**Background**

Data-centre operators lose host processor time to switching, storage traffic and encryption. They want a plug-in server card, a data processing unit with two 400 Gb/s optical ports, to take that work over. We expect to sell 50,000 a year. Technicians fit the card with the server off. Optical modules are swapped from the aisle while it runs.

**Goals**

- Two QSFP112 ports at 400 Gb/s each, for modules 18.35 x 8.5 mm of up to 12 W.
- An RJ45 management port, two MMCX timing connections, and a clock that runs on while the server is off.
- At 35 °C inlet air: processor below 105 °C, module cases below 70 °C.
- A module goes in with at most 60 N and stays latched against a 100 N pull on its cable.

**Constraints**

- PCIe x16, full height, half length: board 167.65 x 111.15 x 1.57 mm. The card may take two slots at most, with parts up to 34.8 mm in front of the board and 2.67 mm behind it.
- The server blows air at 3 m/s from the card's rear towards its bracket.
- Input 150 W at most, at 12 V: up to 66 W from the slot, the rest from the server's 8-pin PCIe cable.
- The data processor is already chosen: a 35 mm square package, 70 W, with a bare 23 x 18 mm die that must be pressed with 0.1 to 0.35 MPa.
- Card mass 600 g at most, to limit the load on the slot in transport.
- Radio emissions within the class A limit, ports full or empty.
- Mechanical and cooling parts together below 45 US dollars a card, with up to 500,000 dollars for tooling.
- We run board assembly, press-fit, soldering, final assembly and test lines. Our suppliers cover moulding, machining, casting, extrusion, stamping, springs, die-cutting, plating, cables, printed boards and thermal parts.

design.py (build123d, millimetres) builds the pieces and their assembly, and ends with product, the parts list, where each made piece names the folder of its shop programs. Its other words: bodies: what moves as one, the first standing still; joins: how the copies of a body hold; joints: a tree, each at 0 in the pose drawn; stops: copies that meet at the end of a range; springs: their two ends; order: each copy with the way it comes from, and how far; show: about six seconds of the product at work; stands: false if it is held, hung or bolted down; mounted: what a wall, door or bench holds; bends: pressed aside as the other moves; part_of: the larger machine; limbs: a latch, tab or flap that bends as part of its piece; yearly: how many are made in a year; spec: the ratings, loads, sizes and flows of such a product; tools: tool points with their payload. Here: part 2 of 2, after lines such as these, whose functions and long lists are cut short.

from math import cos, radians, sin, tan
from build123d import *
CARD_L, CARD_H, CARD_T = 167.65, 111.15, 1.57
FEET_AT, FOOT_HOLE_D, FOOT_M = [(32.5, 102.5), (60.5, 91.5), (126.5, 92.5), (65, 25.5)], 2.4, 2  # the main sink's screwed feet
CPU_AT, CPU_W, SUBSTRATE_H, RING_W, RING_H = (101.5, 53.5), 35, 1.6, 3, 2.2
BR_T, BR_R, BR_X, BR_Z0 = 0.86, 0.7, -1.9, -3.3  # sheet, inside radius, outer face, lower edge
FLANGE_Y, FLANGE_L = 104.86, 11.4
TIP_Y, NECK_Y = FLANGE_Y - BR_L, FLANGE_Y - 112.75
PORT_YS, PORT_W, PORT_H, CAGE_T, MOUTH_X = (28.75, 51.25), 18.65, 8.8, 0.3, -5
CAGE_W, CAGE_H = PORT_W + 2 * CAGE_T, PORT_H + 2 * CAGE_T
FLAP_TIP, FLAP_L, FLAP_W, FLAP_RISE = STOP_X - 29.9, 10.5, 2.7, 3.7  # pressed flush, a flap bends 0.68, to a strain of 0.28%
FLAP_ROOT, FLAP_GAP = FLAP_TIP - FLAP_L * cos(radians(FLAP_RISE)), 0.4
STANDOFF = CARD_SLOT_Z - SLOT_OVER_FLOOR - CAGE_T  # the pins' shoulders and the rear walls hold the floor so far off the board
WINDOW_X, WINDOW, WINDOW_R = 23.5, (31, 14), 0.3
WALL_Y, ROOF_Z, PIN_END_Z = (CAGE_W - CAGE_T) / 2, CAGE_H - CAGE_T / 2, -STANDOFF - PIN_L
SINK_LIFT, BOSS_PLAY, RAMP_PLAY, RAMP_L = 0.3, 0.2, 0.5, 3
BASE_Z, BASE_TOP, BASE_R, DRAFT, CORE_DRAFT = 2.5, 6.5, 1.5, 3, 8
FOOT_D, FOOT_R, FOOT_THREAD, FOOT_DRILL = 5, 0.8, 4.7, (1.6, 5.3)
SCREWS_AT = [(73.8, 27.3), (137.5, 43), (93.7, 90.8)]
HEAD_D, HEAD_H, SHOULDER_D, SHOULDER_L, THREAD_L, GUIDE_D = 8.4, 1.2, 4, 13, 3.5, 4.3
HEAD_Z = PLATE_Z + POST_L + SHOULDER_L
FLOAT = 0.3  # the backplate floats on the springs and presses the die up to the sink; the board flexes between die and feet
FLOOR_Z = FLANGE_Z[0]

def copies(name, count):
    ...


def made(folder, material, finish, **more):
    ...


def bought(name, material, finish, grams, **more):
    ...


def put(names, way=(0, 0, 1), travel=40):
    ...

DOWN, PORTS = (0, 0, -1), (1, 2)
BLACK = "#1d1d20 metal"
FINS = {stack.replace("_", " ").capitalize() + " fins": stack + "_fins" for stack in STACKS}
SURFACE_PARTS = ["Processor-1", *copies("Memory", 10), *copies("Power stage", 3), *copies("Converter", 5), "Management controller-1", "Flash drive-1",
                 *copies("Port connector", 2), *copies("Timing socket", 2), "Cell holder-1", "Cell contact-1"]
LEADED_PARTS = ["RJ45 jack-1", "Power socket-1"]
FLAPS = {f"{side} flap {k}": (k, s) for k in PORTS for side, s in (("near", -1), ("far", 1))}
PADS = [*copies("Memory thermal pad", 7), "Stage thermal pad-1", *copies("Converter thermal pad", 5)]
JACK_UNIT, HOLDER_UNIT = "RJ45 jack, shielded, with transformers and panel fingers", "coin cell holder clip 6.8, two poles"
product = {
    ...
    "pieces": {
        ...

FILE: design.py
        "Side shield spring": made("side_shield_spring", "stainless steel 304", "stainless steel", flexible=True),
        "Port sink": made("port_sink", "aluminium 6063-T6", "nickel"),
        "Sink clip": made("sink_clip", "stainless spring steel 301", "stainless steel", flexible=True),
        "Sink base": made("sink_base", "aluminium A380", BLACK, threads=[
            {"male": False, "d": FOOT_M, "pitch": 0.4, "from": [x, y, 0], "to": [x, y, FOOT_THREAD]} for x, y in FEET_AT]),

        **{name: made(folder, "aluminium 1050-H14", BLACK) for name, folder in FINS.items()},
        "Thermal film": made("thermal_film", "silicone", "grey rubber"),  # filled, 5 W/m K
        "Memory thermal pad": made("memory_pad", "silicone", "grey rubber"),
        "Stage thermal pad": made("stage_pad", "silicone", "grey rubber"),
        "Converter thermal pad": made("converter_pad", "silicone", "grey rubber"),
        "Spring": made("spring", "stainless steel 304", "stainless steel"),
        "Backplate": made("backplate", "steel DC01", "nickel"),
        "Backplate liner": made("backplate_liner", "PC V0", "black plastic"),
        "Insulator": made("insulator", "PC V0", "black plastic"),
        "Vapour chamber": bought("vapour chamber 105 x 89 x 2.4, 120 W", "copper", BLACK, 65),
        "Processor": bought("data processor, 16 cores, flip-chip BGA 35 x 35, 70 W", "silicon", "dark grey plastic", 9),
        "Memory": bought("DDR5 memory chip, FBGA-78, 1 W", "epoxy", "black plastic", 0.2),
        "Power stage": bought("power stage chip 6 x 6, 50 A, 2.5 W", "epoxy", "black plastic", 0.2),
        "Converter": bought("step-down converter chip 6 x 6, with current limit, 1.2 W", "epoxy", "black plastic", 0.2),
        "Management controller": bought("management controller chip, BGA 21 x 21, 2 W", "epoxy", "black plastic", 1.2),
        "Flash drive": bought("flash storage chip, BGA 18 x 12, 1.5 W", "epoxy", "black plastic", 0.6),
        "Port connector": bought("QSFP112 connector, 38 contacts", "LCP", "black plastic", 2),
        "RJ45 jack": bought(JACK_UNIT, "PBT-GF30 V0", "nickel", 6),
        "Jack shield": bought(JACK_UNIT, "phosphor bronze", "nickel", 0.1, flexible=True),
        "Timing socket": bought("MMCX socket, right-angled", "brass", "gold", 0.7),
        "Power socket": bought("PCIe 8-pin power connector, keyed, 4.2 pitch, 12 V 9 A a pin", "PA6 V0", "black plastic", 4),
        "Cell holder": bought(HOLDER_UNIT, "phosphor bronze", "gold", 0.1, flexible=True),
        "Cell contact": bought(HOLDER_UNIT, "phosphor bronze", "gold", 0.007, flexible=True),
        "Cell": bought("lithium coin cell CR621, 3 V", "stainless steel", "brass", 0.2),
        "Shoulder screw": bought("shoulder screw M3, 4 x 13, T10, with clip groove and locking patch", "steel", "nickel", 1.8, threads=[
            {"male": True, "d": 3, "pitch": 0.5, "from": [0, 0, -SHOULDER_L], "to": [0, 0, -SHOULDER_L - THREAD_L]}]),
        "E-clip": {"bought": "DIN6799 3.2"},
        "Post": {"bought": "STANDOFF M3x4"},  # self-clinching; its flush head is not drawn
        "Foot screw": {"bought": "ISO7045 M2x5", "finish": "blackened steel"},  # with a locking patch
        "Bracket screw": {"bought": "ISO7045 M3x4", "finish": "blackened steel"}},  # with a locking patch
    "bodies": {"card": [], "retainer": ["Backplate-1", "Backplate liner-1", "Insulator-1", *copies("Post", 3), *copies("Shoulder screw", 3), *copies("E-clip", 3)],
               **{f"port sink {k}": [f"Port sink-{k}"] for k in PORTS}},
    "joins": [
        *[[part, "Board-1", "solder"] for part in SURFACE_PARTS + LEADED_PARTS],
        ["Jack shield-1", "RJ45 jack-1", "crimp"], ["Cell-1", "Cell holder-1", "snap"],
        *[[f"Cage-{k}", "Board-1", "press"] for k in PORTS],
        *[[f"Cage floor-{k}", f"Cage-{k}", "weld"] for k in PORTS],  # laser spots, as on the shield springs
        *[[f"Wide shield spring-{2 * k - j}", f"{wall}-{k}", "weld"] for k in PORTS for j, wall in ((1, "Cage"), (0, "Cage floor"))],
        *[[f"Side shield spring-{2 * k - j}", f"Cage-{k}", "weld"] for k in PORTS for j in (1, 0)],
        *[[f"Sink clip-{k}", f"Cage-{k}", "snap"] for k in PORTS],
        ["Vapour chamber-1", "Sink base-1", "solder"],  # tin-bismuth on the nickel, with the fins, at a heat that the chamber bears
        *[[f"{name}-1", "Sink base-1", "solder"] for name in FINS],
        *[[f"{name}-1", "Vapour chamber-1", "solder"] for name in list(FINS)[:-1]],
        ["Thermal film-1", "Vapour chamber-1", "glue"],  # film and pads cling by their own tack
        *[[pad, "Sink base-1", "glue"] for pad in PADS],
        *[[post, "Backplate-1", "press"] for post in copies("Post", 3)],  # clinched
        ["Backplate liner-1", "Backplate-1", "glue"], ["Insulator-1", "Backplate liner-1", "glue"]],
    # A lift ends with the thickest module, against the clip. The float only takes up tolerances; by force it goes on until the springs close
    "joints": [{"name": f"lift {k}", "type": "slide", "on": "card", "moves": f"port sink {k}", "at": [WINDOW_X, y, STANDOFF + CAGE_H - FLOOR_Z],
                "axis": [0, 0, 1], "range": [0, SINK_LIFT + 0.1]} for k, y in zip(PORTS, PORT_YS)]
    + [{"name": "retainer float", "type": "slide", "on": "card", "moves": "retainer", "at": [*CPU_AT, -FLOOR_Z], "axis": DOWN, "range": [0, FLOAT]}],
    "stops": [{"joint": f"lift {k}", "at": 0, "between": [f"Port sink-{k}", f"Cage-{k}"]} for k in PORTS]
    + [{"joint": "retainer float", "at": 0, "between": ["Insulator-1", "Board-1"]}],
    "springs": [{"copy": f"Spring-{k}", "from": ["retainer", [x, y, HEAD_Z - FLOOR_Z]], "to": ["card", [x, y, BASE_TOP - FLOOR_Z]]}
                for k, (x, y) in enumerate(SCREWS_AT, 1)],

    "limbs": [{"name": name, "of": f"Cage-{k}", "at": [FLAP_ROOT + CAGE_T, PORT_YS[k - 1] + s * WALL_Y, STANDOFF + CAGE_H / 2 - FLOOR_Z], "axis": [0, 0, s], "range": [0, FLAP_RISE],
               "box": [[FLAP_ROOT + CAGE_T, s * WALL_Y - 1, (CAGE_H - FLAP_W - FLAP_GAP) / 2], [FLAP_TIP + 0.1, s * WALL_Y + 1, (CAGE_H + FLAP_W + FLAP_GAP) / 2]]}
              for name, (k, s) in FLAPS.items()],
    "bends": [[f"Sink clip-{k}", f"Port sink-{k}"] for k in PORTS],
    "order": [
        {"put": ["Board-1"]}, put(SURFACE_PARTS), put([*LEADED_PARTS, "Jack shield-1"]), put(["Cell-1"]),
        *[step for k in PORTS for step in (
            {"group": f"cage {k}", "steps": [
                {"put": [f"Cage-{k}"]}, put([f"Cage floor-{k}"], DOWN),
                put([f"{side} shield spring-{2 * k - j}" for side in ("Wide", "Side") for j in (1, 0)], (-1, 0, 0))]},
            put([f"@cage {k}"]))],
        put(copies("Port sink", 2)), put(copies("Sink clip", 2)),
        {"group": "main sink", "steps": [
            {"put": ["Sink base-1"]}, put(["Vapour chamber-1"]), *[put([f"{name}-1"]) for name in FINS],
            # A jig holds the screws down on their springs while the E-clips go on
            put(copies("Spring", 3)), put(copies("Shoulder screw", 3)), put(copies("E-clip", 3), (0, -1, 0), 100), put(["Thermal film-1", *PADS], DOWN)]},
        {"group": "backplate", "steps": [{"put": ["Backplate-1"]}, put(copies("Post", 3), DOWN), put(["Backplate liner-1"]), put(["Insulator-1"])]},
        put(["@backplate"], DOWN), put(["@main sink"]), put(copies("Foot screw", len(FEET_AT)), DOWN),
        put(["Bracket-1"], (-1, 0, 0)), put(copies("Bracket screw", 2))],
    "show": [{"move": dict.fromkeys(FLAPS, FLAP_RISE), "seconds": 1.5}, {"move": {f"lift {k}": SINK_LIFT for k in PORTS}, "seconds": 1.5},
             {"move": dict.fromkeys(FLAPS, 0), "seconds": 0.5}, {"light": True, "seconds": 2.5}],
    "stands": False, "mounted": ["Bracket-1"], "part_of": "server",
    "spec": {
        "size": [CARD_L - BR_X + FLANGE_L, CARD_H - TIP_Y, None], "volts": 12, "watts": 150,
        "mates": [["Board-1", "PCIe card"], ["Bracket-1", "PCIe bracket"], ["Cage-1", "QSFP cage"], ["RJ45 jack-1", "RJ45 jack"]],
        "swap": {"pull": [0, 1, 0], "grip": "Board-1", "tools": True},
        "air": {"in": [1, 0, 0], "watts": 150, "rise": 18, "m_s": 3, "inlet": 35}},
}
